Kick-off: wall-mounted dosing unit for commercial dishwashers

Kitchens on our service contracts dose rinse aid and detergent by hand, and do it badly. We need one wall unit that does both: a peristaltic dosing pump for liquid rinse aid, and an electric water valve that rinses solid detergent out of a separate hopper. Staff set the doses on a display with keys.

Volume is 4,000 a year. Parts and assembly should cost no more than 110 euro.

What it must do:
- Pump at least 25 ml/min at full rate, adjustable down to 3, against up to 3 bar in the machine's rinse line. Nothing may siphon through at rest.
- Switch cold mains water at up to 8 bar.
- Take 6.35 mm (outside) plastic line at all four ports, connected by hand.
- Run on 100 to 240 V AC. Mains and two machine signals, wash and rinse, arrive in one six-core cable of 7 mm. The signals must be isolated from our electronics.
- Read the conductivity probe in the wash tank, and sound an alarm if detergent fails to arrive.

Where it lives:
- Indoors in the dish room, where walls are hosed down: IP55.
- In a space 200 mm wide, 280 high and 140 deep, including wall fixing and cable entry but not the cable and lines themselves.
- At most 2 kg, so that one installer can hang it alone, on 4 mm wall screws with heads up to 8.5 mm. Nobody may lift it off while it is closed.

Service:
- Kitchen staff change the pump's tube without tools.
- A technician reaches everything inside with the unit on the wall and no loose cover to hold.
- Live parts stay behind something that needs a tool.

How it is made, and by whom, is open.

## Design

**What governs**

Three loads matter: 8 bar in the valve, 3 bar in the pump's tube, and water from a hose on a case with mains inside. The space decides the layout.

**1. Pump and valve side by side, display above**

The pump module is 67 mm wide and the valve module 76, so both fit across a case 168 wide and 210 high. Stacked, they need 86 + 94 = 180 mm. With 90 mm for panel and header and 36 mm for the cable entry, that makes 306 mm, over the 280 allowed.

**2. The whole front is a door, and it carries both modules**

- If the modules sat on a fixed front with a small lid, the gearmotor and the valve's rear screws could only be reached from the wall side.
- A lift-off front would hang on its leads.

So the front swings on two 4 mm pins at the left. Their axis lies 5.5 mm outside the case, level with the skirt's edge. The price is that the four liquid lines swing too and need slack. Supply, terminals and fuse stay in the box. The 24 V pair, the signal cores and the probe's lead cross the hinge in separate sheaths, clipped on both sides.

**3. A plastic case, for weight**

A case of 1.5 mm stainless sheet takes about 0.108 m², or 1.3 kg. With roughly 1 kg of contents it breaks the 2 kg limit. Box and door are flame-retardant ABS with 2.5 mm walls, about 0.35 kg together.

**4. One sponge cord keeps the hose out**

A 5 mm EPDM cord sits in the door's groove. The box's rim presses it to 3.3 mm, a squeeze of 34%. Three M4 screws, two from the right and one from above, enter inserts in blind holes, so they make no leak. The top one holds the middle of the top edge, where the door would bow most. The rest of the top and bottom edges is unclamped, so the groove's inner wall runs on as a rib 16.5 mm deep that stiffens the door.

**5. A 4.8 mm tube at 20 rpm**

The tube's bore holds 0.181 cm² x 10.7 cm = 1.9 ml round the 17 mm radius. The rollers take about a fifth of that, which leaves 1.5 ml a turn, or 30 ml/min. A 3.2 mm bore holds 0.86 ml at best, so it needs at least 29 rpm for 25 ml/min and wears sooner. A 24 V DC gearmotor allows the rate to be turned down by pulse width, which a mains synchronous motor doesn't.

Three rollers run on 180 degrees of track, so one always shuts the tube. With two, one leaves as the other arrives, and rinse aid could siphon.

**6. The tube's push sets the roller gap**

Two tube walls measure 4.8 mm, and the gap should be 80 to 90% of that. I estimate the push at about 120 N, and that it opens the gap by 0.7 mm. The gap is therefore 3.4 mm with no load and 4.1 mm at work, or 85%.

A nylon fork cradles the rotor's front journal and returns about half of the push to the cover. Without it, the motor's shaft would carry everything as a cantilever. The shaft's two flats drive the acetal rotor over 9.6 mm, up to the chamfer at the shaft's tip. At an estimated 0.75 Nm the pressure at their edges is 750 / (0.67 x 2.24² x 9.6) = 23 MPa.

**7. The tube changes by hand**

The clear polycarbonate cover holds the track and snaps onto an acetal base with one thumb latch. The tube comes as a set with its two fittings tied on. Their square flanges drop into saddles, which hold the tube against the rollers' drag and take the torque of the winged nuts.

**8. The water opens its own valve**

A plunger directly on the 6 mm seat would have to lift 0.8 N/mm² x 28.3 mm² = 23 N at 8 bar. A pilot hole of 0.7 mm with a 1 mm rim needs 0.63 N, plus 0.3 N of spring. A 5 W continuous coil can do that: I estimate 1.2 to 1.4 N when hot. The pilot has twice the area of the 0.5 mm bleed hole, so the room behind the diaphragm empties and inlet pressure lifts it. One clip holds coil and yoke, so the coil is changed with the water chamber shut.

**9. Hung on two screws, locked by a third**

A stainless bracket on the box's back has two keyholes. The third wall screw goes in through a plugged hole in the open box.

**Making, at 4,000 a year**

- Fifteen pieces are injection moulded. Their shapes follow from that: even walls, drafted sides, and openings under the snap hooks for the steel that forms them.
- Rotor and front disc are reamed for the roller pins together, in one jig, and stay a pair.
- The fittings' threads are cut after moulding, and the valve's ports are tapped G1/8.
- The diaphragm is compression moulded in EPDM. Plunger and core are turned from magnetic stainless steel.
- Bracket, pole plate and yoke are laser cut, and the bracket and yoke are then bent. The cost aim rules out press tools for them at this volume.

**Bought**

The gearmotor (1.2 Nm), coil, 24 V 30 W supply, 16 x 2 display, switches, squeeze tube, push-fit connectors, non-return valve, gland, seals, nylon cord and screws are stock items. The cost aim decides this too: a custom display or coil would need its own tooling.

**Assembly**

1. Fit vent, supply, terminals, fuse, clips, cable entries, inserts and bracket to the box.
2. Press gasket, shaft seal and grommets into the door. Add window, overlays, display and board.
3. Knot a cord into each module base. Screw on both bases, then the gearmotor.
4. Pin rollers and disc to the rotor. Push it onto the shaft and press in the fork.
5. Lay in the tube set, tie the cover to its cord, snap it on and fit the nuts.
6. Build the valve, test it for leaks and mount it. Tie its cover to the cord and snap it on.
7. Pin the door to the box, wire up, close and test. Pack the non-return valve with the unit.

**Check against the brief**

- *Space:* met, 179.5 x 247 x 123.5 mm of the 200 x 280 x 140.
- *2 kg:* to be weighed. Shells 0.35, bracket 0.2, motor 0.18, supply 0.12 and the rest about 0.55 make 1.4 kg.
- *25 ml/min, down to 3:* to be tested; 30 calculated.
- *3 bar, no siphoning:* to be tested. The gap rests on my estimate of the push, so it is to be gauged on the first pumps. The motor's maker must confirm 60 to 80 N on the shaft, where the rotor sits 16.5 to 26.5 mm from the motor's face. The tube is sold for 3 bar and may see 3.1 with the non-return valve, so its maker must confirm that too.
- *8 bar:* to be tested. Hoop stress at the valve cup's thin rim is 0.8 x 12.5 / 1.4 = 7 MPa.
- *6.35 mm lines by hand:* met at all four ports, with winged nuts bored 6.5 mm on the pump and 6.35 mm push-fits on the valve. The valve's outlet lies under the red cover, which pulls off by hand.
- *100 to 240 V, one cable, isolated signals:* voltage and cable met, by a supply for 100 to 240 V, six terminals and a gland bushed to 7 mm. The signals are to be isolated by optocouplers on the board, whose circuit is still to be designed and tested. The board's top 8.5 mm lie 7.4 mm in front of the terminal strip, so no tall part may stand there.
- *Probe and alarm:* to be tested, once the board's circuit is designed. The probe has its own entry and terminal, and a membrane in the box's back lets a beeper's sound out.
- *Doses set on a display with keys:* not shown yet. The display and three keys are drawn, but the software has still to be written and tried with the board.
- *IP55:* to be tested. With the two side screws alone, the gasket's squeeze would fall to about 25% at the middle of the top edge, where the door bows. With mains inside that is too little, so the third screw holds the rims together there, at 34%. Creep will still lower the squeeze, so the hose test must include aged cords. The bottom edge has no screw. The squeeze at its middle is still to be worked out, and if it is too low, a fourth screw must go in beside the gland. The terminal strip sits 12 mm below the top screw's boss, which leaves room for its wires.
- *Hanging and locking:* met. Heads of 8.5 mm pass the 9 mm keyholes, whose slots are 4.5 wide. Unhooking takes about 9 mm of lift, and the third screw, behind the closed door, allows 1 mm in its 5 mm hole.
- *Tube change without tools:* missed as yet. The tube comes out by hand, but with the pump's cover off the rollers can still start. A magnetic switch must then stop the motor. Where it and its magnet work reliably beside the gearmotor's steel, and the board's circuit that cuts the motor, have still to be worked out. The rinse line could also push back at up to 3 bar, so a non-return valve comes in the box and the installer fits it at the machine. It is to open below 0.1 bar, so that it adds little to the pump's load.
- *Access on the wall:* met only where the wall is free at the left for the open door, which swings out beyond the 200 mm, and at the right for the key. The door opens about 150 degrees before the pump's cover meets the wall. The top screw's key has 33 mm of room within the 280. The small snap covers of pump and valve would come off loose, so a nylon cord ties each to its base, 60 mm long at the pump and 100 at the valve. A question for the buyer: is the wall free on both sides of the 200 mm? If not, hinge and door screws must move to edges with room.
- *Live parts behind a tool:* met, by the door's hexagon-socket screws.
- *110 euro:* not costed; parts and assembly must be priced before release. Stock parts, snap-on covers and laser-cut sheet serve it.

The motor's magnetic switch isn't drawn in the model below, which can't be released without it.

Trade-offs I accept:

- The plunger's 2 mm stroke shrinks to about 1.6 at low water pressure; the valve needs 1.4. A longer stroke would cost pull.
- A key whose gap lies at the far end of its scatter may need 7 to 8 N, against about 4 N normally.

design.py (build123d, millimetres) builds the pieces and their assembly, and ends with product, the parts list, where each made piece names the folder of its shop programs. Its other words: bodies: what moves as one, the first standing still; joins: how the copies of a body hold; joints: a tree, each at 0 in the pose drawn; after: joints that move first; holds_by: the pair that keeps a setting, or hand, or load; stops: copies that meet at the end of a range; springs: their two ends; cables: drawn only; order: each copy with the way it comes from, and how far; show: about six seconds of the product at work; stands: false if it is held, hung or bolted down; mounted: what a wall, door or bench holds; comes_out: pulls right out; bends: pressed aside as the other moves; yearly: how many are made in a year; spec: the ratings, loads, sizes and flows of such a product; tolerances: datums, sizes and fits that matter, by piece. Part 1 of 2:

FILE: design.py
"""Wall-mounted dishwasher dosing unit: a peristaltic rinse pump and a solenoid water valve on a hinged case."""
from math import cos, radians, sin, tan

from build123d import *

# Places are as seen from the front: x right and y up from the middle of the door's face, z toward the viewer.

# Case
CASE_W, CASE_H, CASE_R, CASE_LIFT = 168, 210, 28, 141
WALL, DRAFT, RIB_DRAFT = 2.5, 1, 0.6
DOOR_D, CASE_D, SKIRT_PLAY = 12, 52, 0.3
CORD_D, GROOVE_W, TONGUE_Z = 5, 4.6, -5.8  # gasket, squeezed 34% with the rims together; the top door screw keeps them so where the door would bow most
RIB_T, RIB_Z = 1.4, -19  # the groove's inner wall runs on as a rib that keeps the door flat on the gasket
CROSS_RIB_Y, SHORT_RIBS, LONG_RIBS, LONG_RIB_Y, LONG_RIB_Z = 75, (-50, -17, 17, 50), (-68, 26), 10, -16  # under the panel
HINGE_X, HINGE_YS, HINGE_PITCH, HINGE_PIN_D, HINGE_PIN_L = -89.5, (45, -45), 17.5, 4, 55
KNUCKLE_D, KNUCKLE_W, LUG_D, LUG_W = 10, 11.5, 9, 5.5
LUG_BORE, KNUCKLE_BORE = HINGE_PIN_D + 0.05, HINGE_PIN_D + 0.25
KNURL = 0.2  # by which a pin's knurl is larger than its hole
DOOR_SCREW_YS, DOOR_SCREW_Z, TAB_W, TAB_L = (67, -67), -27, 18, 22  # two screws in the box's right side and one in its top lock the door's slotted tabs
TAB_SWINGS = (0, 0, 1.3)  # the top tab turns in its own plane as the door opens, so its slot and its notch are wider
PAD_X, PAD_D, HEAD_SEAT_X, INSERT_HOLE, INSERT_L = 81.6, 10, 82.9, 5, 8
SEAT_X, SEAT_Y, SEAT_W, SEAT_L, SEAT_R, SEAT_H, SEAT_WALL = 40.5, -39, 78, 103, 22, 10, 4.1
SEAT_SCREW_X, SEAT_SCREW_Y = 26.5, -5
GROMMET_X, GROMMET_Y, GROMMET_HOLE = 31.5, -12, 4.5
ARROW_X, ARROW_Y, ARROW_L = 30.5, -80, 14
GLAND_Z, BUSH_D, CABLE_D = -34.5, 15.5, 7  # the hexagon clears the flange, and the floor keeps the locknut from turning
GLAND_D, GLAND_PITCH, GLAND_HOLE = 21.3, 1.814, 22  # 1/2 NPT in a 22 mm hole
PROBE_X, PROBE_HOLE = -38, 12  # entry for the tank probe's lead
BOSS_H = 7.5  # on the box's floor
VENT_AT, VENT_HOLE = (20, 38), 8  # lets the beeper's sound out through a membrane
SUPPLY_AT, SUPPLY_HOLES = (38, -42), [(0, 42), (0, -42)]
STRIP_AT, STRIP_HOLES, STRIP_PITCH = (0, 71), [(-20, 0), (20, 0)], 10  # its wires pass below the top door screw's boss
FUSE_AT, FUSE_HOLES = (3, -10), [(0, 0)]
BRACKET_W, BRACKET_H, BRACKET_T, BRACKET_STEP, BRACKET_KNEE = 110, 156, 1.5, 7, 52
BRACKET_HOLES = [(x, y) for x in (-42, 42) for y in (-70, 70)]
KEYHOLES = [(-35, 36), (35, 36)]
LOCK_AT, ACCESS_HOLE = (0, -42), 12  # a third wall screw, driven through the open box, keeps the unit from lifting
LEAD_D, CLIP_WALL, CLIP_REACH = 6, 1.2, 8  # sheathed leads, and the P-clips that anchor them on both sides of the hinge
BOX_CLIPS = {"signal": (-62.5, 45), "supply": (-54.5, 5), "probe": (PROBE_X + CLIP_REACH, -85)}
DOOR_CLIPS = {"signal": (-60, 12.5, -20), "supply": (-46, 12.5, -10.5), "probe": (33, 12.5, -10.5)}

# Panel
FILM, RECESS, BORDER = 0.28, 0.5, 3.5
PANEL_Y0, PANEL_Y1, HEADER_Y0 = 15, 81.5, 83
WINDOW_AT, WINDOW_W, WINDOW_H = (-19.5, 51), 65, 13.5
PANE_W, PANE_H, PANE_T = 75, 23, 1
KEYS = [(49.5 + 17 * k, WINDOW_AT[1]) for k in (-1, 0, 1)]
KEY_W, KEY_R, KEY_RISE, KEY_TRAVEL = 14.5, 3.5, 0.6, 0.25  # each pad stands 0.1 clear of its switch
LCD_Z, LCD_HOLES = -9.7, [(x, y) for x in (-37.5, 37.5) for y in (-15.5, 15.5)]  # standard 16 x 2 module
LCD_HEADER, LCD_PINS, LCD_PITCH, SOCKET_H = (-32, 15.5), 16, 2.54, 5  # pin 1 of the header that plugs into the board
BOARD_W, BOARD_H, BOARD_T, BOARD_Y, BOARD_Z = 146, 54, 1.6, 43.5, -19
BOARD_HOLES = [(68, 21), (68, -21), (-20, -21), (-41, 21), (-66, -9)]  # seen from the parts' side
TERMINAL_Y, TERMINAL_PITCH, SIGNAL_PITCH = -21.5, 5.08, 7.5
TERMINALS = {"wash": 50, "rinse": 33, "supply": 14, "motor": 1, "coil": -12, "probe": -50}  # x of pin 1

# Pump, about the rotor's axis, z from the seat's face
PUMP_AT = (-SEAT_X, -25, SEAT_H)
PUMP_W, PUMP_L, PUMP_R, PUMP_Y, PUMP_BASE_T, PUMP_TOP, PUMP_WALL = 67, 86, 20, -8.5, 3, 41.5, 2.2
TUBE_OD, TUBE_ID, TUBE_R, TUBE_Z, TUBE_END = 9.6, 4.8, 17, 25, -36.5
TRACK_R, TRACK_END, TRACK_NOSE, RIBS = TUBE_R + TUBE_OD / 2, -7, 1.5, 14
CROSS_Y, CROSS_T = -33.5, 2.4  # the cover's cross ribs
STOP_Y, STOP_LEAD, GUIDE_END, LIP_TAPER = CROSS_Y + CROSS_T / 2, 3, -13, 15  # the base's guides and lip, which lead the cover home
ROTOR_D, DISC_T, ROTOR_GAP, ROTOR_Z, HUB_D, JOURNAL_D = 40, 3, 16, 14, 11.5, 7
ROLLER_D, ROLLER_L, ROLLER_PIN_D, ROLLER_ANGLES = 9, 15.5, 4, (0, 120, 240)  # the flattened tube is 15 wide
PINCH = 4.1  # the gap at work, 85% of the tube's two walls; about 1.5 ml a turn, 30 ml/min at 20 rpm
GIVE = 0.7  # by which the tube pushes roller and track apart, through the play and the spring of rotor, fork and cover
ROLLER_R = TRACK_R - PINCH + GIVE - ROLLER_D / 2
MOUTH_R, MOUTH_Z = 28.4, 6.2  # the cover's ribs end in ramps that gather the round tube, 28 from the axis on a roller, into the track
SHAFT_D, SHAFT_FLAT, SHAFT_TOP, MOTOR_PCD = 6, 2, 24, 28  # 37 mm gearmotor whose 6 mm shaft has two flats 4 across
RING_SEAT_D, RING_SEAT = 6.8, 1.15  # O-ring 3 x 1.5 round each motor screw
SEAL_D, SEAL_T, SPIGOT_D = 12, 4, 16  # lip seal 6 x 12 x 4
FORK_W, FORK_Y, FORK_T, FORK_LEG = 17.4, -24.4, 2.4, 3.2
FOOT_W, FOOT_T, FOOT_L, FOOT_GRIP = 16.6, 2.5, 8, 0.08  # the fork's foot is pressed into the base
LATCH_Y, LATCH_W, LATCH_T, LATCH_BARB, LATCH_HOLE, LATCH_STOP = -27, 8.3, 3.5, 1.8, (12, 7.7), 2
FLANGE_Y, FLANGE_W, FLANGE_T, TIE_Y = -40, 12, 2, -32.5
FITTING_D, FITTING_PITCH, FITTING_L, FITTING_THREAD, BARB_L = 10, 1, 25, 11.5, 13  # M10 x 1
CREST_Y = BARB_L - 3  # the tube seals on the barb's cone and crest, which have no seam
GATE_ROOM, GATE_W = 0.75, 2.4  # beside the gate on the flange's edge
NUT_Y, NUT_L, NUT_D, NUT_WINGS, NUT_THREAD, NUT_CORE_L = -55, 16.5, 14.5, 17.5, 10, 11.5
NOSE_Y, NIPPLE_Y = NUT_Y - FLANGE_Y - NUT_CORE_L, NUT_Y - FLANGE_Y - NUT_L + 0.5
STRAP_D, STRAP_HOLE, KNOT_D, KNOT_DEPTH = 1, 1.8, 4.5, 1.7  # nylon cords tie the covers of pump and valve to their bases
STRAP_X, STRAP_Y = 6.5, -56  # the pump's cord runs outside, between two lugs, where the rollers can't catch it

# Valve cover and base, about their middle, z from the seat's face
HOOD_AT = (SEAT_X, -39.5, SEAT_H)
HOOD_W, HOOD_L, HOOD_R, HOOD_BASE_T, HOOD_TOP, HOOD_WALL, HOOD_MOUTH = 76, 94, 20, 2.5, 43, 2, 47
BULGE_Y, BULGE_R, BULGE_RISE, BULGE_W, BULGE_CROWN = 6, 63, 10, 34, 2.5
TOE_X, TOE_W, TOE_H, TOE_L, CORNER_ANGLE = 7, 9, 1.8, 1, 32
CATCH_W, CATCH_H, CATCH_T, BARB, CATCH_PLAY = 3.5, 16.5, 2.2, 1.4, 0.7  # toes and barbs hold by 0.7 on 45 degree backs, so that the cover pulls off
LIP_H, LIP_LEAD = 3.5, 2  # the lip guides the cover before its toes touch
HOOD_STRAP = (31, 10), (31, -18)  # the cord's holes in base and cover

# Valve, about the point where the coil's axis meets the pipe's
VALVE_X, VALVE_BACK, VALVE_RIM = -7, -8.5, 9
VALVE_AT = (SEAT_X + VALVE_X, HOOD_AT[1] + BULGE_Y, SEAT_H + HOOD_BASE_T - VALVE_BACK)
CUP_D, CHAMBER_D, BEAD_D, VALVE_SEAT_Z, PIPE_D, INLET_Y, OUTLET_Y = 28, 20, 25, 5.9, 14, -52, 21
BEAD_T, BEAD_SEAT = 3, 2.4
PORT_D, PORT_PITCH, PORT_CORE, PORT_CORE_L, PORT_THREAD = 9.73, 0.907, 8.8, 9, 7.5  # G1/8
POSTS = [(x, y) for x in (-12.5, 12.5) for y in (-12.5, 12.5)]
HELD_POSTS, POST_D, POST_HOLE = POSTS[::3], 6.5, 3.4
CAP_T, GUIDE_D, GUIDE_BORE, LIFT, STROKE = 3.5, 10, 8.15, 1, 2
INSERT_D, INSERT_Z, INSERT_T, PIP_H = 13.4, 7.9, 1.8, 0.4
PILOT_Z, PILOT_D, PILOT_LAND, BLEED_D, BLEED_R = 10.7, 0.7, 0.15, 0.5, 5
PLUNGER_D, PLUNGER_L, PLUNGER_Z, CHAMFER = 7.5, 15.5, 11, 0.3
TIP_D, TIP_T, TIP_SEAT, TIP_BORE, TIP_LIP, TIP_GROOVE = 4.2, 3, 2.5, 3.9, 0.5, 4.15
SPRING_D, SPRING_WIRE, SPRING_BORE, SPRING_SEAT = 2.5, 0.2, 2.8, 10.5
POLE_T, POLE_W, YOKE_T, YOKE_W, COIL_W, COIL_H = 4, 34, 1.5, 18, 28, 17
POLE_Z, POLE_BORE, YOKE_LEG = VALVE_RIM + CAP_T, GUIDE_D + 0.25, (COIL_W + YOKE_T) / 2 + 0.2
COIL_Z, YOKE_DROP = POLE_Z + POLE_T, POLE_T - 0.3
# The core's cone draws the plunger with 1.4 N when the coil is at 100 C; the spring and 8 bar on the pilot hole hold it with 0.92 N
CONE_D, CONE_L, CONE_ANGLE, CONE_SEAT = 7.1, 4.5, 20, 5
CORE_Z, SPRING_L = PLUNGER_Z + PLUNGER_L + STROKE - CONE_L, SPRING_SEAT + STROKE - CONE_L
CORE_GROOVE_D, CORE_GROOVE_Z, CORE_GROOVE_W = 6.15, 5.5, 1.5  # O-ring 6 x 1, squeezed 22%
CORE_SHOULDER, CORE_L, STEM_D, GUIDE_TOP = 8, 13.4, 6, COIL_Z + COIL_H - 0.1
CLIP_PLAY = 0.4  # lets the clip go in over the thickest plate, coil and yoke
CLIP_D, CLIP_GROOVE, CLIP_Z = 5, 0.75, COIL_Z + COIL_H + YOKE_T + CLIP_PLAY  # DIN 6799 5
ELBOW_Y, ELBOW_X, ELBOW_END = OUTLET_Y + 9, 27, 13

FLOOR_Z = WALL - CASE_D
PUMP_ROOF = PUMP_TOP - WALL
LOW = (Align.CENTER, Align.CENTER, Align.MIN)
CUT = Mode.SUBTRACT


def lean(height, angle=DRAFT):
    return abs(height) * tan(radians(angle))


def polar(r, angle):
    return r * cos(radians(angle)), r * sin(radians(angle))


def about(centre, places):
    return [(centre[0] + x, centre[1] + y) for x, y in places]


def block(w, h, r, z0, z1, at=(0, 0), draft=DRAFT, mode=Mode.ADD):
    """A rectangle with corners r, w x h at z0, that narrows toward z1."""
    with BuildSketch() as foot:
        RectangleRounded(w, h, r) if r else Rectangle(w, h)
    solid = Pos(*at, z0) * Rot(180 * (z1 < z0), 0, 0) * extrude(foot.sketch, abs(z1 - z0), taper=draft, mode=Mode.PRIVATE)
    return solid if mode == Mode.PRIVATE else add(solid, mode=mode)


def post(d, z0, z1, places=((0, 0),), draft=RIB_DRAFT, mode=Mode.ADD):
    """Round bosses or holes, d across at z0, that narrow toward z1."""
    with Locations(*[Pos(x, y, z0) * Rot(180 * (z1 < z0), 0, 0) for x, y in places]):
        if draft:
            return Cone(d / 2, d / 2 - lean(z1 - z0, draft), abs(z1 - z0), align=LOW, mode=mode)
        return Cylinder(d / 2, abs(z1 - z0), align=LOW, mode=mode)


def hole(d, z0, z1, places=((0, 0),)):
    return post(d, z0, z1, places, 0, CUT)


def turned(points, axis=Axis.Z, mode=Mode.ADD):
    """A body of revolution from (radius, length) corners."""
    with BuildSketch(Plane.XZ if axis == Axis.Z else Plane.XY) as half:
        Polygon(*points, align=None)
    return revolve(half.sketch, axis, mode=mode)


def case_block(inset, z0, z1, draft=DRAFT, mode=Mode.ADD):
    return block(CASE_W - 2 * inset, CASE_H - 2 * inset, CASE_R - inset, z0, z1, draft=draft, mode=mode)


def arrow(place, length, head, depth, mode):
    with BuildSketch(Plane(place)) as mark:
        Polygon((-head / 4, 0), (head / 4, 0), (head / 4, length - head), (head / 2, length - head), (0, length),
                (-head / 2, length - head), (-head / 4, length - head), align=None)
    extrude(mark.sketch, depth, mode=mode)


def blade(points, width):
    """A fin that stands on z = 0, from (y, z) corners, with drafted sides."""
    with BuildPart() as fin:
        with BuildSketch(Plane.YZ):
            Polygon(*points, align=None)
        extrude(amount=width, both=True)
        block(width, 20, 0, 0, max(z for _, z in points), draft=RIB_DRAFT, mode=Mode.INTERSECT)
    return fin.part


def hook(width, thick, height, barb, rise=0):
    """A snap arm that stands on z = 0, its barb toward +y, with a 30 degree lead-in; the barb's back is square, or rises."""
    land, slope = height + rise + 0.4, lean(height, RIB_DRAFT)
    top = land + barb / tan(radians(30))
    return blade([(-thick - slope, 0), (-slope, 0), (0, height), (barb, height + rise), (barb, land), (0, top), (-thick + 0.1, top)], width)


def hook_gap(width, height, depth, rise=0):
    """The room for the steel that passes through the base to form a barb's back."""
    slope = lean(height, RIB_DRAFT)
    with BuildPart() as gap:
        with BuildSketch(Plane.YZ):
            Polygon((-slope, -depth), (2.6 + lean(height, 2.5), -depth), (2.6, height + rise), (BARB, height + rise), (0, height), (-slope, 0), align=None)
        extrude(amount=width / 2 + 0.2, both=True)
    return gap.part


def hinge_eye(d, width, arm):
    """One eye of a hinge about the y axis, with its arm, drafted both ways from the axis."""
    with BuildPart() as eye:
        with BuildSketch(Plane.XZ):
            Circle(d / 2)
            Polygon(*arm, align=None)
        extrude(amount=width, both=True)
        with BuildSketch(Plane.YZ):
            side = width / 2 - lean(12)
            Polygon((-width / 2, 0), (-side, -12), (side, -12), (width / 2, 0), (side, 12), (-side, 12), align=None)
        extrude(amount=20, both=True, mode=Mode.INTERSECT)
    return eye.part


def rod(d, x, z, y0, y1):
    return Pos(x, (y0 + y1) / 2, z) * Rot(90, 0, 0) * Cylinder(d / 2, abs(y1 - y0), mode=Mode.PRIVATE)


def hinge_bores(d):
    return [rod(d, HINGE_X, -DOOR_D, y * 0.3, y * 3) for y in HINGE_YS]


def beside(x, side):
    """A place on a door screw's axis, with z out of the case's side."""
    return side * Pos(x, 0, DOOR_SCREW_Z) * Rot(0, 90, 0)


# Each door screw is drawn at the middle of the right side, then moved along it or turned to the top
DOOR_SIDES = [*(Pos(0, y, 0) for y in DOOR_SCREW_YS), Pos(0, (CASE_H - CASE_W) / 2, 0) * Rot(0, 0, 90)]
SEATS = [(-SEAT_X, SEAT_Y), (SEAT_X, SEAT_Y)]
SEAT_SCREWS = [(x + side * SEAT_SCREW_X, SEAT_SCREW_Y) for x, _ in SEATS for side in (-1, 1)]
GROMMETS = [(x + GROMMET_X, GROMMET_Y) for x, _ in SEATS]
MOTOR_SCREWS = [polar(MOTOR_PCD / 2, a) for a in (45, 135, 225, 315)]
BOARD_SCREWS = [(-x, BOARD_Y + y) for x, y in BOARD_HOLES]
BOX_SCREWS = about(SUPPLY_AT, SUPPLY_HOLES) + about(STRIP_AT, STRIP_HOLES) + about(FUSE_AT, FUSE_HOLES)
CLIP_PLACES = [*(Pos(x, y, FLOOR_Z + BOSS_H) for x, y in BOX_CLIPS.values()), *(Pos(place) * Rot(180, 0, -90) for place in DOOR_CLIPS.values())]
PIN_PLACES = [polar(ROLLER_R, a) for a in ROLLER_ANGLES]
PORTS = (-TUBE_R, TUBE_R)
BOX_INSET = WALL + SKIRT_PLAY
GLAND_PLACE = Pos(0, BOX_INSET - CASE_H / 2 + lean(GLAND_Z + DOOR_D), GLAND_Z) * Rot(90 + DRAFT, 0, 0)
LATCH = (Pos(0, LATCH_Y, PUMP_BASE_T), LATCH_W, PUMP_TOP - PUMP_BASE_T + 0.1)
LATCH_PLAY, LEDGE_Z = 0.3, PUMP_ROOF - WALL
LATCH_HOLE_AT = (0, LATCH_Y + LATCH_PLAY - LATCH_HOLE[1] / 2)
FOOT_AT = (0, FORK_Y + FORK_LEG / 2)
CORNERS = [Pos(side * (HOOD_W / 2 - HOOD_R), HOOD_R - HOOD_L / 2, HOOD_BASE_T) * Rot(0, 0, -side * (90 + CORNER_ANGLE))
           * Pos(0, HOOD_R - HOOD_WALL - lean(CATCH_H) - CATCH_PLAY) for side in (-1, 1)]


def overlay_outline(y0, y1, grow=0):
    with BuildSketch() as outline:
        RectangleRounded(CASE_W - 2 * (BORDER - grow), CASE_H - 2 * (BORDER - grow), CASE_R - BORDER + grow)
        with Locations((0, (y0 + y1) / 2)):
            Rectangle(CASE_W, y1 - y0 + 2 * grow, mode=Mode.INTERSECT)
        fillet([v for v in outline.vertices() if min(abs(v.Y - y0), abs(v.Y - y1)) < 0.5], 1.5 + grow)
    return outline.sketch


def head_seats():
    """The counterbores in the door's tabs; their flare draws the door shut."""
    return [beside(HEAD_SEAT_X, side) * Cone(3.9, 3.9 + lean(2, 20), 2, align=LOW, mode=Mode.PRIVATE) for side in DOOR_SIDES]


def door_tab(swing=0):
    """Its slot slips off a door screw that is backed out by four turns, so the screw stays in the box."""
    tip = -DOOR_D - TAB_L
    with BuildPart() as tab:
        block(WALL, TAB_W, 0, -DOOR_D, tip, draft=RIB_DRAFT)
        fillet(tab.edges().group_by(Axis.Z)[0].filter_by(Axis.X), 3)
        with BuildSketch(Plane.YZ):
            with Locations((0, DOOR_SCREW_Z)):
                Circle(2.2)
            Polygon((-2.2, DOOR_SCREW_Z), (-2.6, tip), (2.6 + swing, tip), (2.2, DOOR_SCREW_Z), align=None)
        extrude(amount=WALL, both=True, mode=CUT)
    return tab.part

def make_door():
    with BuildPart() as ribs:
        block(CASE_W, RIB_T, 0, -WALL, RIB_Z, (0, CROSS_RIB_Y), RIB_DRAFT)
        for xs, y, z in ((SHORT_RIBS, CROSS_RIB_Y, RIB_Z), (LONG_RIBS, LONG_RIB_Y, LONG_RIB_Z)):
            for x in xs:
                block(RIB_T, CASE_H / 2 - y, 0, -WALL, z, (x, (CASE_H / 2 + y) / 2), RIB_DRAFT)
        case_block(WALL + GROOVE_W + RIB_T / 2, -WALL, RIB_Z, 0, Mode.INTERSECT)
    with BuildPart() as door:
        case_block(0, -DOOR_D, 0)
        fillet(door.edges().group_by(Axis.Z)[-1], 1.5)
        for seat in SEATS:
            block(SEAT_W, SEAT_L, SEAT_R, 0, SEAT_H, seat, 4)
        fillet(door.edges().group_by(Axis.Z)[-1], 1.2)
        with Locations(*[(HINGE_X, y + (k - 1.5) * HINGE_PITCH, -DOOR_D) for y in HINGE_YS for k in range(4)]):
            add(hinge_eye(LUG_D, LUG_W, [(0, 0), (7, 0), (7, 7.5), polar(LUG_D / 2, 115)]))
        add(hinge_bores(LUG_BORE), mode=CUT)
        case_block(WALL, -DOOR_D, -WALL, mode=CUT)
        # Ribs and tabs
        case_block(WALL + GROOVE_W, -WALL, RIB_Z, RIB_DRAFT)
        case_block(WALL + GROOVE_W + RIB_T - lean(RIB_Z + WALL, RIB_DRAFT), RIB_Z, -WALL, RIB_DRAFT, CUT)
        add(ribs.part)
        for side, swing in zip(DOOR_SIDES, TAB_SWINGS):
            add(side * Pos((CASE_W - WALL) / 2, 0, 0) * door_tab(swing))
        add(head_seats(), mode=CUT)
        for seat in SEATS:
            block(SEAT_W - 2 * SEAT_WALL, SEAT_L - 2 * SEAT_WALL, SEAT_R - SEAT_WALL, -WALL, SEAT_H - WALL, seat, mode=CUT)
        # Panel
        extrude(overlay_outline(PANEL_Y0, PANEL_Y1, 0.2) + overlay_outline(HEADER_Y0, CASE_H, 0.2), -RECESS, mode=CUT)
        block(PANE_W + 0.6, PANE_H + 0.6, 2, 0, -RECESS - PANE_T, WINDOW_AT, 0, CUT)
        block(WINDOW_W + 2, WINDOW_H + 2, 1, 0, -WALL, WINDOW_AT, 0, CUT)
        hole(8, 0, -WALL, KEYS)
        # Seats
        post(7.5, SEAT_H - WALL, -3, SEAT_SCREWS)
        hole(2.8, SEAT_H, -1.2, SEAT_SCREWS)
        hole(GROMMET_HOLE, SEAT_H, SEAT_H - WALL, GROMMETS)
        for x, _ in SEATS:
            arrow(Pos(x - ARROW_X, ARROW_Y, SEAT_H), ARROW_L, 5.5, -0.3, CUT)
            arrow(Pos(x + ARROW_X, ARROW_Y + ARROW_L, SEAT_H) * Rot(0, 0, 180), ARROW_L, 5.5, -0.3, CUT)
        # Motor spigot, seal pocket, screw holes and bosses
        post(SPIGOT_D, SEAT_H, SEAT_H + PUMP_BASE_T, [PUMP_AT[:2]], 0)
        hole(SEAL_D, SEAT_H + PUMP_BASE_T, SEAT_H + PUMP_BASE_T - SEAL_T, [PUMP_AT[:2]])
        post(SEAL_D + 0.6, SEAT_H + PUMP_BASE_T, SEAT_H + PUMP_BASE_T - 1, [PUMP_AT[:2]], 25, CUT)
        hole(9.2, SEAT_H, SEAT_H - WALL, [PUMP_AT[:2]])
        hole(3.4, SEAT_H, SEAT_H - WALL, about(PUMP_AT, MOTOR_SCREWS) + about(VALVE_AT, HELD_POSTS))
        hole(RING_SEAT_D, SEAT_H - WALL, SEAT_H - WALL + RING_SEAT, about(PUMP_AT, MOTOR_SCREWS))
        post(5.2, -WALL, LCD_Z, about(WINDOW_AT, LCD_HOLES))
        hole(1.7, LCD_Z, -WALL - 0.5, about(WINDOW_AT, LCD_HOLES))
        post(6.5, -WALL, BOARD_Z, BOARD_SCREWS)
        post(2.4, BOARD_Z, -WALL, BOARD_SCREWS, mode=CUT)
        for x, y, z in DOOR_CLIPS.values():
            post(6.5, -WALL, z, [(x, y)])
            post(2.4, z, -WALL, [(x, y)], mode=CUT)
    return door.part


def entry_holes():
    return [rod(d, x, GLAND_Z, -CASE_H, 6.5 - CASE_H / 2) for d, x in ((GLAND_HOLE, 0), (PROBE_HOLE, PROBE_X))]


def insert_holes():
    return [beside(PAD_X - INSERT_L - 0.5, side) * Cylinder(INSERT_HOLE / 2, 40, align=LOW, mode=Mode.PRIVATE) for side in DOOR_SIDES]


def boss_hollows(grow=0):
    """Grooves in the box's side that core out the insert bosses from behind."""
    return [side * block(2 * (INSERT_L + grow), 5.5 + 2 * grow, 1, -CASE_D, DOOR_SCREW_Z - 4.6, (PAD_X, 0), mode=Mode.PRIVATE) for side in DOOR_SIDES]


def make_box():
    reach = INSERT_L + WALL
    with BuildPart() as room:
        case_block(BOX_INSET + WALL, -DOOR_D, FLOOR_Z)
        fillet(room.edges().group_by(Axis.Z)[0], 1.5)
        for side in DOOR_SIDES:
            add(side * block(2 * reach, PAD_D + 2 * lean(FLOOR_Z - DOOR_SCREW_Z, RIB_DRAFT), 0, FLOOR_Z, DOOR_SCREW_Z, (PAD_X - 0.3, 0),
                             RIB_DRAFT, Mode.PRIVATE), mode=CUT)
            add(beside(PAD_X - reach, side) * Cylinder(PAD_D / 2, reach, align=LOW, mode=Mode.PRIVATE), mode=CUT)
    with BuildPart() as box:
        case_block(0, -DOOR_D, -DOOR_D - WALL)
        for side, swing in zip(DOOR_SIDES, TAB_SWINGS):
            add(side * block(10, TAB_W + 1 + 4 * swing, 0, -DOOR_D - WALL, -DOOR_D, (CASE_W / 2, 0), mode=Mode.PRIVATE), mode=CUT)
        case_block(BOX_INSET, -DOOR_D, -CASE_D)
        fillet(box.edges().group_by(Axis.Z)[0], 4)
        case_block(BOX_INSET, -DOOR_D, TONGUE_Z, 3)
        case_block(BOX_INSET + WALL - lean(TONGUE_Z + DOOR_D, 2), TONGUE_Z, -DOOR_D, 2, CUT)
        with Locations(*[(HINGE_X, y + k * HINGE_PITCH, -DOOR_D) for y in HINGE_YS for k in (-1, 0, 1)]):
            add(hinge_eye(KNUCKLE_D, KNUCKLE_W, [(0, 0), (0, -KNUCKLE_D / 2), (10, -3.5), (10, 0)]))
        with Locations(*[beside(PAD_X - 1, side) for side in DOOR_SIDES]):
            Cylinder(PAD_D / 2 - 0.8, 1, align=LOW)
        add([room.part, *hinge_bores(KNUCKLE_BORE), *entry_holes(), *insert_holes(), *boss_hollows()], mode=CUT)
        post(6.5, FLOOR_Z, FLOOR_Z + BOSS_H, [*BOX_SCREWS, *BOX_CLIPS.values()])
        hole(2.3, FLOOR_Z + BOSS_H, FLOOR_Z - 0.7, [*BOX_SCREWS, *BOX_CLIPS.values()])
        hole(VENT_HOLE, FLOOR_Z, -CASE_D, [VENT_AT])
        hole(ACCESS_HOLE, FLOOR_Z, -CASE_D, [LOCK_AT])
        post(7.5, FLOOR_Z, FLOOR_Z + BOSS_H, BRACKET_HOLES)
        hole(2.8, -CASE_D, FLOOR_Z + BOSS_H - 1.4, BRACKET_HOLES)
    return box.part


def wall_holes():
    """Two keyholes and the plain hole of the locking screw, for wall screws of 4 mm with heads to 8.5."""
    with BuildSketch() as holes:
        with Locations(*KEYHOLES):
            Circle(4.5)
        with Locations(*about((0, 4.5), KEYHOLES)):
            SlotCenterToCenter(9, 4.5, rotation=90)
        with Locations(LOCK_AT):
            Circle(2.5)
    return holes.sketch


def make_wall_bracket():
    # Its wings lie on z = 0 against the box and its web on the wall
    t, foot = BRACKET_T, BRACKET_KNEE + BRACKET_STEP
    with BuildPart() as bracket:
        with BuildSketch(Plane.YZ):
            with BuildLine() as middle:
                FilletPolyline((-BRACKET_H / 2, t / 2), (-foot, t / 2), (-BRACKET_KNEE, BRACKET_STEP + t / 2), (BRACKET_KNEE, BRACKET_STEP + t / 2),
                               (foot, t / 2), (BRACKET_H / 2, t / 2), radius=1.5 * t)
            trace(middle.line, t)
        extrude(amount=BRACKET_W / 2, both=True)
        fillet(bracket.edges().filter_by(Axis.Z), 4)
        hole(4, 0, t, BRACKET_HOLES)
        extrude(Pos(0, 0, BRACKET_STEP) * wall_holes(), t, mode=CUT)
    return bracket.part


def make_header_overlay():
    with BuildPart() as overlay:
        extrude(overlay_outline(HEADER_Y0, CASE_H), FILM)
    return overlay.part


def key_pads(z):
    return [block(KEY_W + 2 * KEY_RISE, KEY_W + 2 * KEY_RISE, KEY_R + KEY_RISE, z, z + KEY_RISE, key, 45, Mode.PRIVATE) for key in KEYS]


def make_keypad_overlay():
    with BuildPart() as overlay:
        extrude(overlay_outline(PANEL_Y0, PANEL_Y1), FILM)
        block(WINDOW_W, WINDOW_H, 1.5, 0, FILM, WINDOW_AT, 0, CUT)
        add(key_pads(FILM))
        add(key_pads(0), mode=CUT)
    return overlay.part


def make_window():
    with BuildPart() as pane:
        block(PANE_W, PANE_H, 2, 0, PANE_T, draft=0)
    return pane.part


def make_control_board():
    with BuildPart() as board:
        block(BOARD_W, BOARD_H, 0, 0, BOARD_T, draft=0)
        hole(3.2, 0, BOARD_T, BOARD_HOLES)
    return board.part


def pump_block(inset, z0, z1, draft=DRAFT, mode=Mode.ADD):
    return block(PUMP_W - 2 * inset, PUMP_L - 2 * inset, PUMP_R - inset, z0, z1, (0, PUMP_Y), draft, mode)


def fitting_notch(width, y0, y1, opens):
    """A round-ended slot on each tube's axis, open toward +z (1) or -z (-1)."""
    with BuildSketch(Plane.XZ.offset(-y1)) as notch:
        with Locations(*[(x, TUBE_Z) for x in PORTS]):
            Circle(width / 2)
            Polygon((-width / 2, 0), (width / 2, 0), (width / 2 + 0.5, TUBE_Z * opens), (-width / 2 - 0.5, TUBE_Z * opens), align=None)
    return extrude(notch.sketch, y1 - y0, dir=(0, -1, 0), mode=Mode.PRIVATE)


def port_notches():
    return fitting_notch(FITTING_D + 0.6, NUT_Y, FLANGE_Y - 3, -1)


def saddle_hollows(grow=0):
    return [block(FLANGE_W + 0.5 + grow, FLANGE_T + 0.9 + grow, 0, 0, TUBE_Z - 9, (x, FLANGE_Y), RIB_DRAFT, Mode.PRIVATE) for x in PORTS]


def make_pump_base():
    t, screws = PUMP_BASE_T, about((0, SEAT_SCREW_Y - PUMP_AT[1]), [(-SEAT_SCREW_X, 0), (SEAT_SCREW_X, 0)])
    place, width, height = LATCH
    # Two guides centre the cover; their lower ends draw it down by its cross ribs, and hold it under the latch against the tube's push
    with BuildPart() as guides:
        with Locations(*[Pos(side * (PUMP_W / 2 - PUMP_WALL - 0.2), (STOP_Y + GUIDE_END) / 2, t) * Rot(0, 0, -90 * side) for side in (-1, 1)]):
            add(blade([(-2.7, 0), (0, 0), (-0.1, 7), (-1.6, 15), (-2.5, 15)], GUIDE_END - STOP_Y))
        with BuildSketch(Plane.YZ.shift_origin((0, STOP_Y, t))):
            Polygon((0, 7), (STOP_LEAD, 15), (0, 15), align=None)
        extrude(amount=PUMP_W, both=True, mode=CUT)
        pump_block(PUMP_WALL + 0.2, t, PUMP_TOP, 0, Mode.INTERSECT)
    with BuildPart() as base:
        pump_block(0, 0, t, 0)
        # A lug for the cover's cord, whose knot lies in a pocket against the door
        block(8, 10, 0, 0, t, (STRAP_X, STRAP_Y + 1), 0)
        hole(STRAP_HOLE, 0, t, [(STRAP_X, STRAP_Y)])
        hole(KNOT_D, 0, KNOT_DEPTH, [(STRAP_X, STRAP_Y)])
        pump_block(PUMP_WALL + 0.2, t, t + 2, LIP_TAPER)
        pump_block(PUMP_WALL + 1.6, t, t + 2, 0, CUT)
        hole(9, t, t + 2, screws)
        add(guides.part)
        # Saddles hold the fittings' flanges by their lower corners, and are wider at the gate's level
        for x in PORTS:
            block(FLANGE_W + 4, FLANGE_T + 4.4, 2, t, TUBE_Z + 2, (x, FLANGE_Y), RIB_DRAFT)
            block(FLANGE_W + 0.5, FLANGE_T + 0.6, 0, TUBE_Z + 2, TUBE_Z - 7, (x, FLANGE_Y), RIB_DRAFT, CUT)
            block(FLANGE_W + 2 * GATE_ROOM, FLANGE_T + 0.6, 0, TUBE_Z + 2, TUBE_Z - GATE_W - 0.6, (x, FLANGE_Y), RIB_DRAFT, CUT)
        add([*saddle_hollows(), fitting_notch(FITTING_D + 0.2, FLANGE_Y - 4, FLANGE_Y, 1), fitting_notch(5.6, FLANGE_Y, FLANGE_Y + 4, 1)], mode=CUT)
        add(place * hook(width, LATCH_T, height, LATCH_BARB))
        add(place * hook_gap(width, height, t), mode=CUT)
        hole(3.9, 0, t, screws)
        hole(7.6, 0, t + 2, [(GROMMET_X, GROMMET_Y - PUMP_AT[1])])
        # Holes for the spigot and the motor's screws, and two channels that grip the fork's foot
        hole(SPIGOT_D + 0.2, 0, t)
        with Locations(*[(x, y, t) for x, y in MOTOR_SCREWS]):
            CounterSinkHole(1.7, 3.45, t, 90)
        for x in (-7.8, 7.8):
            block(5, FOOT_T + 3.8, 0, t, t + FOOT_L, (x, FOOT_AT[1]), RIB_DRAFT)
        block(FOOT_W - FOOT_GRIP, FOOT_T - FOOT_GRIP, 0, t + FOOT_L, t, FOOT_AT, 0, CUT)
    return base.part


def make_pump_cover():
    foot, roof = PUMP_BASE_T, PUMP_ROOF
    window = LATCH_HOLE_AT
    pinch = ROTOR_Z + DISC_T
    root, tip = TRACK_R - lean(roof - TUBE_Z, RIB_DRAFT), TRACK_R + lean(TUBE_Z - pinch, RIB_DRAFT)
    with BuildPart() as track:
        post(2 * (root + WALL), roof, ROTOR_Z)
        block(80, 80, 0, roof, foot, (0, TRACK_END + 40), RIB_DRAFT, Mode.INTERSECT)
        for k in range(RIBS):
            add(Rot(0, 0, k * 180 / (RIBS - 1)) * block(24, 1.9, 0, roof, MOUTH_Z, (TRACK_R + 10, 0), RIB_DRAFT, Mode.PRIVATE))
        for side in (-1, 1):
            block(2, 30, 0, roof, MOUTH_Z, (side * 26, -20.5), RIB_DRAFT)
            block(12, CROSS_T, 0, roof, MOUTH_Z, (side * (TRACK_R + 5), TRACK_END + CROSS_T / 2), RIB_DRAFT)
            block(8, CROSS_T, 0, roof, MOUTH_Z, (side * 29.6, CROSS_Y), RIB_DRAFT)
        # The funnel: 35 degrees while the tube folds, 18 where it is squeezed shut
        funnel = [(0, MOUTH_Z), (MOUTH_R, MOUTH_Z), (tip + 1, ROTOR_Z), (tip, pinch), (root, roof), (0, roof)]
        turned(funnel, mode=CUT)
        # Below the axis the track runs out straight and ends round, so that the rollers take the tube and let it go gradually
        with BuildSketch(Plane.XZ):
            Polygon(*funnel, align=None)
            mirror(about=Plane.YZ)
        extrude(amount=-TRACK_END, mode=CUT)
        fillet([e for e in track.edges() if abs(e.center().X) < tip + 1 and e.center().Y < TRACK_END + 0.5 and ROTOR_Z < e.center().Z < roof - 1], TRACK_NOSE)
        pump_block(1, foot, roof, mode=Mode.INTERSECT)
    with BuildPart() as cover:
        pump_block(0, foot, PUMP_TOP)
        fillet(cover.edges().group_by(Axis.Z)[-1], 3)
        pump_block(PUMP_WALL, foot, roof, mode=CUT)
        add(track.part)
        add(port_notches(), mode=CUT)
        block(8, 10, 0, foot, foot + 2.5, (-STRAP_X, STRAP_Y + 1))
        hole(STRAP_HOLE, foot, foot + 2.5, [(-STRAP_X, STRAP_Y)])
        block(2 * TUBE_R + FLANGE_W, 1.4, 0, roof, roof - 3, (0, FLANGE_Y))
        for x in PORTS:
            block(2, 7, 0.9, roof, TUBE_Z + FLANGE_W / 2 + 0.1, (x, FLANGE_Y))
        # Two ramps run down behind the fork and draw the track onto the tube
        with Locations(*[Pos(x, FORK_Y - 0.1, roof) * Rot(0, 180, 0) for x in (-6.8, 6.8)]):
            add(blade([(0, 0), (-lean(9, RIB_DRAFT), 9), (-3.2, 17), (-5, 17), (-5.3, 0)], 2.2))
        # The latch's window: a frame outside, and a collar inside that backs the fork and, with a ledge, stops the latch
        block(17.5, 16, 3, PUMP_TOP, PUMP_TOP + 1.2, (0, window[1] + 1.5), 10)
        block(13.5, 12, 1.2, PUMP_TOP + 1.2, PUMP_TOP, (0, window[1] + 1.5), 10, CUT)
        block(16, 2 * (FORK_Y - 0.1 - window[1]), 2, roof, roof - 5, window, RIB_DRAFT)
        block(*LATCH_HOLE, 1, PUMP_TOP, LEDGE_Z, window, RIB_DRAFT, CUT)
        add(latch_passage(roof - 5), mode=CUT)
    return cover.part


def latch_passage(z0):
    length = LATCH_PLAY + LATCH_T + LATCH_STOP
    return block(LATCH_HOLE[0] - 1, length, 0.8, z0, LEDGE_Z, (0, LATCH_Y + LATCH_PLAY - 0.1 - length / 2), 0, Mode.PRIVATE)


def make_bearing_fork():
    top, foot = PUMP_ROOF - 0.1, PUMP_BASE_T + FOOT_L + 0.5
    with BuildPart() as fork:
        with BuildSketch(Plane.XY.offset(top)):
            with Locations((0, -5.3)):
                Circle(FORK_W / 2)
                Rectangle(FORK_W, -5.3 - FORK_Y, align=(Align.CENTER, Align.MAX))
            with Locations((0, 5)):
                SlotCenterToCenter(10, JOURNAL_D + 0.2, rotation=90, mode=CUT)
        extrude(amount=-FORK_T)
        chamfer(fork.edges().group_by(Axis.Z)[-1].sort_by(Axis.Y)[0], 0.6)
        # Leg and foot
        block(FORK_W, FORK_LEG, 0, top - FORK_T, foot, FOOT_AT, RIB_DRAFT)
        block(FOOT_W, FOOT_T, 0, foot, PUMP_BASE_T, FOOT_AT, 0)
        chamfer(fork.edges().group_by(Axis.Z)[0], 0.5)
    return fork.part


def flats(distance, z0, z1):
    with Locations(*[Rot(0, 0, side) * Pos(distance, 0, z0) for side in (0, 180)]):
        Box(2, SHAFT_D + 1, z1 - z0, align=(Align.MIN, Align.CENTER, Align.MIN), mode=CUT)

def make_rotor(reamed=True):
    depth, shoulder, tip = SHAFT_TOP - ROTOR_Z, DISC_T + ROTOR_GAP, PUMP_ROOF - ROTOR_Z - 0.8
    # The bore slips on, and both flats drive it over their whole length, with 23 MPa at 0.75 Nm; the fork keeps the rotor on
    with BuildPart() as bore:
        post(SHAFT_D + 0.25, 0, depth)
        flats(SHAFT_FLAT + 0.05, 0, depth)
    with BuildPart() as rotor:
        post(ROTOR_D, 0, DISC_T)
        post(HUB_D, DISC_T, shoulder)
        post(JOURNAL_D, shoulder, tip, draft=0)
        add(bore.part, mode=CUT)
        post(3.7, depth, shoulder - 2, draft=DRAFT, mode=CUT)
        post(2.2, tip, shoulder - 2, mode=CUT)
        if reamed:
            hole(ROLLER_PIN_D, 0, DISC_T, PIN_PLACES)
    return rotor.part

def make_rotor_disc(reamed=True):
    with BuildPart() as disc:
        post(ROTOR_D, 0, DISC_T)
        hole(JOURNAL_D + 0.1, 0, DISC_T)
        if reamed:
            hole(ROLLER_PIN_D, 0, DISC_T, PIN_PLACES)
        with BuildSketch():
            with PolarLocations(ROLLER_R + 4.3, len(ROLLER_ANGLES)):
                SlotOverall(4.5, 1.4, rotation=90)
        extrude(amount=DISC_T, mode=CUT)
    return disc.part


def make_roller():
    with BuildPart() as roller:
        post(ROLLER_D + lean(ROLLER_L, RIB_DRAFT), -ROLLER_L / 2, ROLLER_L / 2)
        fillet(roller.edges().group_by(Axis.Z)[-1], 0.8)
        for end in (-ROLLER_L / 2, ROLLER_L / 2):
            post(ROLLER_PIN_D + 0.45, end, 0, mode=CUT)
    return roller.part


def fitting_bores():
    """Two tapered pins that meet in the middle."""
    middle = (BARB_L + NIPPLE_Y) / 2
    return [turned([(0, middle), (1.25, middle), (1.25 + lean(45, RIB_DRAFT), middle + way), (0, middle + way)], Axis.Y, Mode.PRIVATE) for way in (45, -45)]


def make_tube_fitting():
    """A barb for 4.8 mm bore above the flange; below it a thread and a nipple for 6.35 x 4.3 line."""
    r, end = FITTING_D / 2, -FITTING_L
    with BuildPart() as fitting:
        turned([(0, BARB_L), (2.3, BARB_L), (3, CREST_Y), (2.6, CREST_Y - 0.2), (2.6, 0), (r, 0), (r, end + 0.7), (r - 0.7, end),
                (r - 0.7, NOSE_Y), (2.6, NOSE_Y), (2.6, NIPPLE_Y + 1.5), (2.1, NIPPLE_Y), (0, NIPPLE_Y)], Axis.Y)
        for z in (-FLANGE_W / 2, FLANGE_W / 2):
            block(FLANGE_W, FLANGE_T, 0, 0, z, draft=RIB_DRAFT)
        add(fitting_bores(), mode=CUT)
    return fitting.part


def make_tube_nut(tapped=True):
    """Tightened by hand until it seats on the fitting's nose, its cone pinches the 6.35 mm line onto the nipple."""
    core = (FITTING_D - FITTING_PITCH) / 2
    with BuildPart() as nut:
        post(NUT_D, 0, -NUT_L, draft=2)
        block(NUT_WINGS, 2, 0.5, 0, -NUT_L, draft=RIB_DRAFT)
        block(2, NUT_WINGS, 0.5, 0, -NUT_L, draft=RIB_DRAFT)
        turned([(0, 0), (core, 0), (core - 0.12, -NUT_CORE_L), (3.8, -NUT_CORE_L), (3.25, 2.5 - NUT_L), (3.25, -NUT_L), (0, -NUT_L)], mode=CUT)
        if tapped:
            hole(2 * core, 0, -NUT_CORE_L)
            hole(FITTING_D, 0, -NUT_THREAD)
    return nut.part


def hood_block(inset, z0, z1, draft=DRAFT, mode=Mode.ADD):
    return block(HOOD_W - 2 * inset, HOOD_L - 2 * inset, HOOD_R - inset, z0, z1, draft=draft, mode=mode)


def toe_slots():
    return [block(TOE_W + 0.7, 6, 0, 0, HOOD_BASE_T + TOE_H - 0.2, (x, HOOD_L / 2 + 3), mode=Mode.PRIVATE) for x in (-TOE_X, TOE_X)]


def catch_window(place, length=7):
    """The opening in the cover's wall that a catch snaps into, cored along the nearest axis."""
    square = Pos(place.position) * Rot(0, 0, 90 * round(place.orientation.Z / 90))
    return square * Pos(0, -1, CATCH_H + CATCH_PLAY - 0.1) * Box(CATCH_W + 1.6, length, 3, align=(Align.CENTER, Align.MIN, Align.MIN), mode=Mode.PRIVATE)


def hood_mouth():
    """The opening below, through which both water lines come."""
    return block(HOOD_MOUTH, 12, 0, HOOD_BASE_T, HOOD_TOP - 5, (0, -HOOD_L / 2), mode=Mode.PRIVATE)


def make_valve_base():
    t, top, lip = HOOD_BASE_T, HOOD_L / 2, HOOD_BASE_T + LIP_H + LIP_LEAD
    screws = about((0, SEAT_SCREW_Y - HOOD_AT[1]), [(-SEAT_SCREW_X, 0), (SEAT_SCREW_X, 0)])
    grommet = (GROMMET_X, GROMMET_Y - HOOD_AT[1])
    with BuildPart() as base:
        hood_block(0, 0, t, 0)
        hood_block(HOOD_WALL + 0.2, t, t + LIP_H)
        hood_block(HOOD_WALL + 0.2 + lean(LIP_H), t + LIP_H, lip, 22)
        hood_block(HOOD_WALL + 1.7, lip, t, mode=CUT)
        # The lip is left out at the mouth, the grommet and the catches, and behind the toes, where the cover's wall springs inward
        for y in (-top, top):
            block(HOOD_MOUTH, 20, 0, lip, t, (0, y), mode=CUT)
        block(12, 9, 0, lip, t, grommet, mode=CUT)
        # A bridge with a slot for each of the cover's toes
        with BuildSketch(Plane.YZ):
            Polygon((top - 1, 0), (top + 2.6, 0), (top + 2.4, 6.8), (top + 1.5, 6.8), (top + 0.3, 4.7), (top + 0.2, t), (top - 1, t), align=None)
        extrude(amount=14, both=True)
        for x in (-17, 17):
            block(7, 6, 0, 8, t, (x, top + 3), mode=CUT)
        add(toe_slots(), mode=CUT)
        for place in CORNERS:
            add(place * block(7, 8, 0, lip - t, 0, mode=Mode.PRIVATE), mode=CUT)
            add(place * hook(CATCH_W, CATCH_T, CATCH_H, BARB, BARB))
            add(place * hook_gap(CATCH_W, CATCH_H, t, BARB), mode=CUT)
        hole(4.3, 0, t, screws)
        hole(7.6, 0, t, [grommet])
        hole(3.4, 0, t, about((VALVE_X, BULGE_Y), HELD_POSTS))
        block(24, 6, 1.5, 0, t, (VALVE_X, -top), 0, CUT)  # lets the inlet fitting's hexagon turn
        hole(STRAP_HOLE, 0, t, [HOOD_STRAP[0]])
        hole(KNOT_D, 0, KNOT_DEPTH, [HOOD_STRAP[0]])
    return base.part


def bulge(inset):
    """The dome over the coil: the top of a wheel with a rounded tread, whose axle lies along y."""
    r, half = BULGE_R - inset, BULGE_W / 2 - inset
    edge = r - BULGE_CROWN * (2 * half / BULGE_W) ** 2
    with BuildPart() as wheel:
        with BuildSketch(Plane.YZ) as tread:
            with BuildLine():
                Polyline((-half, edge), (-half - lean(edge, 12), 0), (half + lean(edge, 12), 0), (half, edge))
                ThreePointArc((half, edge), (0, r), (-half, edge))
            make_face()
            fillet(tread.vertices().group_by(Axis.Y)[-1], 5 - inset)
        revolve(axis=Axis.Y)
        split(bisect_by=Plane.XY.offset(BULGE_R - BULGE_RISE - HOOD_WALL * bool(inset)))
    return Pos(0, BULGE_Y, HOOD_TOP + BULGE_RISE - BULGE_R) * wheel.part


def make_valve_cover():
    foot, roof, top = HOOD_BASE_T, HOOD_TOP - HOOD_WALL, HOOD_L / 2
    with BuildPart() as room:
        hood_block(HOOD_WALL, foot, roof)
        fillet(room.edges().group_by(Axis.Z)[-1], 1)
        add(bulge(HOOD_WALL))
        # A channel guides each corner catch
        for place in CORNERS:
            add(place * block(9.6, 10, 1, roof - foot, 9, (0, -1.5), RIB_DRAFT, Mode.PRIVATE), mode=CUT)
        for x in (-3, 3):
            block(1.4, 16, 0, roof, roof - 2.5, (x, top - 13), mode=CUT)
    with BuildPart() as cover:
        hood_block(0, foot, HOOD_TOP)
        fillet(cover.edges().group_by(Axis.Z)[-1], 3)
        add(bulge(0))
        fillet(cover.faces().filter_by(Plane.XY).sort_by(Axis.Z)[-1].inner_wires()[0].edges(), 1.5)
        add(room.part, mode=CUT)
        for place in CORNERS:
            add(place * block(CATCH_W + 3.2, 5.4, 0, 0, roof - foot, (0, -1.9), mode=Mode.PRIVATE), mode=CUT)
            add(catch_window(place), mode=CUT)
        add(hood_mouth(), mode=CUT)
        with Locations(*[(x, top, foot) for x in (-TOE_X, TOE_X)]):
            add(blade([(-1, 0), (TOE_L, 0), (TOE_L, TOE_H - TOE_L), (-1, TOE_H + 1)], TOE_W))
        arrow(Pos(-16, -41, HOOD_TOP), 17, 7, 0.3, Mode.ADD)
        arrow(Pos(16, -24, HOOD_TOP) * Rot(0, 0, 180), 17, 7, 0.3, Mode.ADD)
        hole(STRAP_HOLE, roof - 1, HOOD_TOP + 1, [HOOD_STRAP[1]])
    return cover.part


def valve_outline(z0, z1, cup):
    """The cup, the four screw posts and their webs, widest at z0."""
    post(CUP_D, z0, cup)
    post(POST_D, z0, z1, POSTS)
    for angle in (45, -45):
        add(Rot(0, 0, angle) * block(2 * Vector(POSTS[0]).length, 3.6, 0, z0, cup, draft=RIB_DRAFT, mode=Mode.PRIVATE))


def valve_bores():
    """The inlet to the ring chamber, with a shoulder for the strainer, and the outlet from the seat, as cored."""
    r, port, step = PORT_CORE / 2, PORT_CORE_L, INLET_Y + PORT_CORE_L + 2
    return [turned([(0, INLET_Y), (r, INLET_Y), (r - lean(port + 2, RIB_DRAFT), step), (3.85, step), (3.5, -8), (0, -8)], Axis.Y, Mode.PRIVATE),
            turned([(0, OUTLET_Y), (0, 0), (2.4, 0), (2.55, OUTLET_Y - port),
                    (r - lean(port, RIB_DRAFT), OUTLET_Y - port), (r, OUTLET_Y)], Axis.Y, Mode.PRIVATE)]


def make_valve_body(tapped=True):
    floor = -4.5
    with BuildPart() as chamber:
        post(CHAMBER_D, VALVE_RIM, floor)
        post(BEAD_D, VALVE_RIM, VALVE_RIM - BEAD_SEAT, draft=0)
        seat = turned([(0, floor), (4.9, floor), (4.8, VALVE_SEAT_Z - 1.5), (3.9, VALVE_SEAT_Z), (0, VALVE_SEAT_Z)], mode=Mode.PRIVATE)
        add(Rot(0, 0, 90) * seat, mode=CUT)
        with BuildSketch(Plane.XZ):
            Circle(4)
            Polygon((-4, 0), (-4.1, floor), (4.1, floor), (4, 0), align=None)
        extrude(amount=CHAMBER_D / 2 + 1, dir=(0, 1, 0), mode=CUT)
        post(6, VALVE_SEAT_Z, -2.6)
    with BuildPart() as body:
        valve_outline(0, VALVE_RIM, VALVE_RIM)
        valve_outline(0, VALVE_BACK, floor - 2.7)
        turned([(0, INLET_Y), (PIPE_D / 2, INLET_Y), (PIPE_D / 2, OUTLET_Y), (0, OUTLET_Y)], Axis.Y)
        add(chamber.part, mode=CUT)
        add(valve_bores(), mode=CUT)
        if tapped:
            for d, depth in ((PORT_CORE, PORT_CORE_L), (PORT_D, PORT_THREAD)):
                add([rod(d, 0, 0, INLET_Y, INLET_Y + depth), rod(d, 0, 0, OUTLET_Y, OUTLET_Y - depth)], mode=CUT)
        for z in (VALVE_RIM, VALVE_BACK):
            post(2.55, z, 0, POSTS, mode=CUT)
    return body.part


def make_guide_cap():
    with BuildPart() as cap:
        valve_outline(VALVE_RIM, POLE_Z, POLE_Z)
        post(GUIDE_D, POLE_Z, GUIDE_TOP)
        post(CHAMBER_D, VALVE_RIM, INSERT_Z + INSERT_T + PIP_H + LIFT, draft=20, mode=CUT)
        # The core goes in from the wet side and bears under the tube's lip
        post(GUIDE_BORE, VALVE_RIM, CORE_Z + CORE_SHOULDER, mode=CUT)
        hole(STEM_D + 0.2, VALVE_RIM, GUIDE_TOP)
        hole(POST_HOLE, VALVE_RIM, POLE_Z, POSTS)
    return cap.part


def make_diaphragm():
    pad, rim, z = INSERT_D / 2 + 0.2, CHAMBER_D / 2 + 0.1, INSERT_Z
    fold, top, face = (pad + rim) / 2, VALVE_RIM + 0.1, VALVE_SEAT_Z - 0.2
    with BuildPart() as diaphragm:
        # The fold bulges the way the water pushes it
        with BuildSketch(Plane.XZ):
            with BuildLine():
                Polyline((pad, z), (1.8, z), (1.8, face), (pad - 0.2, face), (pad, z - 1))
                ThreePointArc((pad, z - 1), (fold, z - 0.4), (rim, z - 1))
                Polyline((rim, z - 1), (rim, top - BEAD_T), (BEAD_D / 2 - 0.1, top - BEAD_T), (BEAD_D / 2 - 0.1, top), (rim, top), (rim, z))
                ThreePointArc((rim, z), (fold, z + 0.5), (pad, z))
            make_face()
            # A hole in the thick pad and a ring channel feed the insert's bleed hole, however it is turned
            with Locations((BLEED_R, z)):
                Rectangle(1.4, 1, mode=CUT)
        revolve()
        hole(1.3, z, face, [(-BLEED_R, 0)])
    return diaphragm.part


def make_diaphragm_insert():
    z, top = INSERT_Z, INSERT_Z + INSERT_T
    with BuildPart() as insert:
        # The stem's bead lies under the diaphragm, 0.6 larger than its hole, and is low enough to strip from the mould
        turned([(0.8, z - 3.2), (1.7, z - 3.2), (2.1, z - 2.5), (2, z - 2.2), (2, z), (INSERT_D / 2, z), (INSERT_D / 2, top), (1.6, top),
                (PILOT_D / 2 + PILOT_LAND, PILOT_Z), (PILOT_D / 2, PILOT_Z), (PILOT_D / 2, top - 0.2), (0.75, top - 0.7)])
        post(1.6, top, top + PIP_H, [polar(5, a) for a in (0, 120, 240)], 10)
        hole(BLEED_D, z, top, [(-BLEED_R, 0)])
    return insert.part
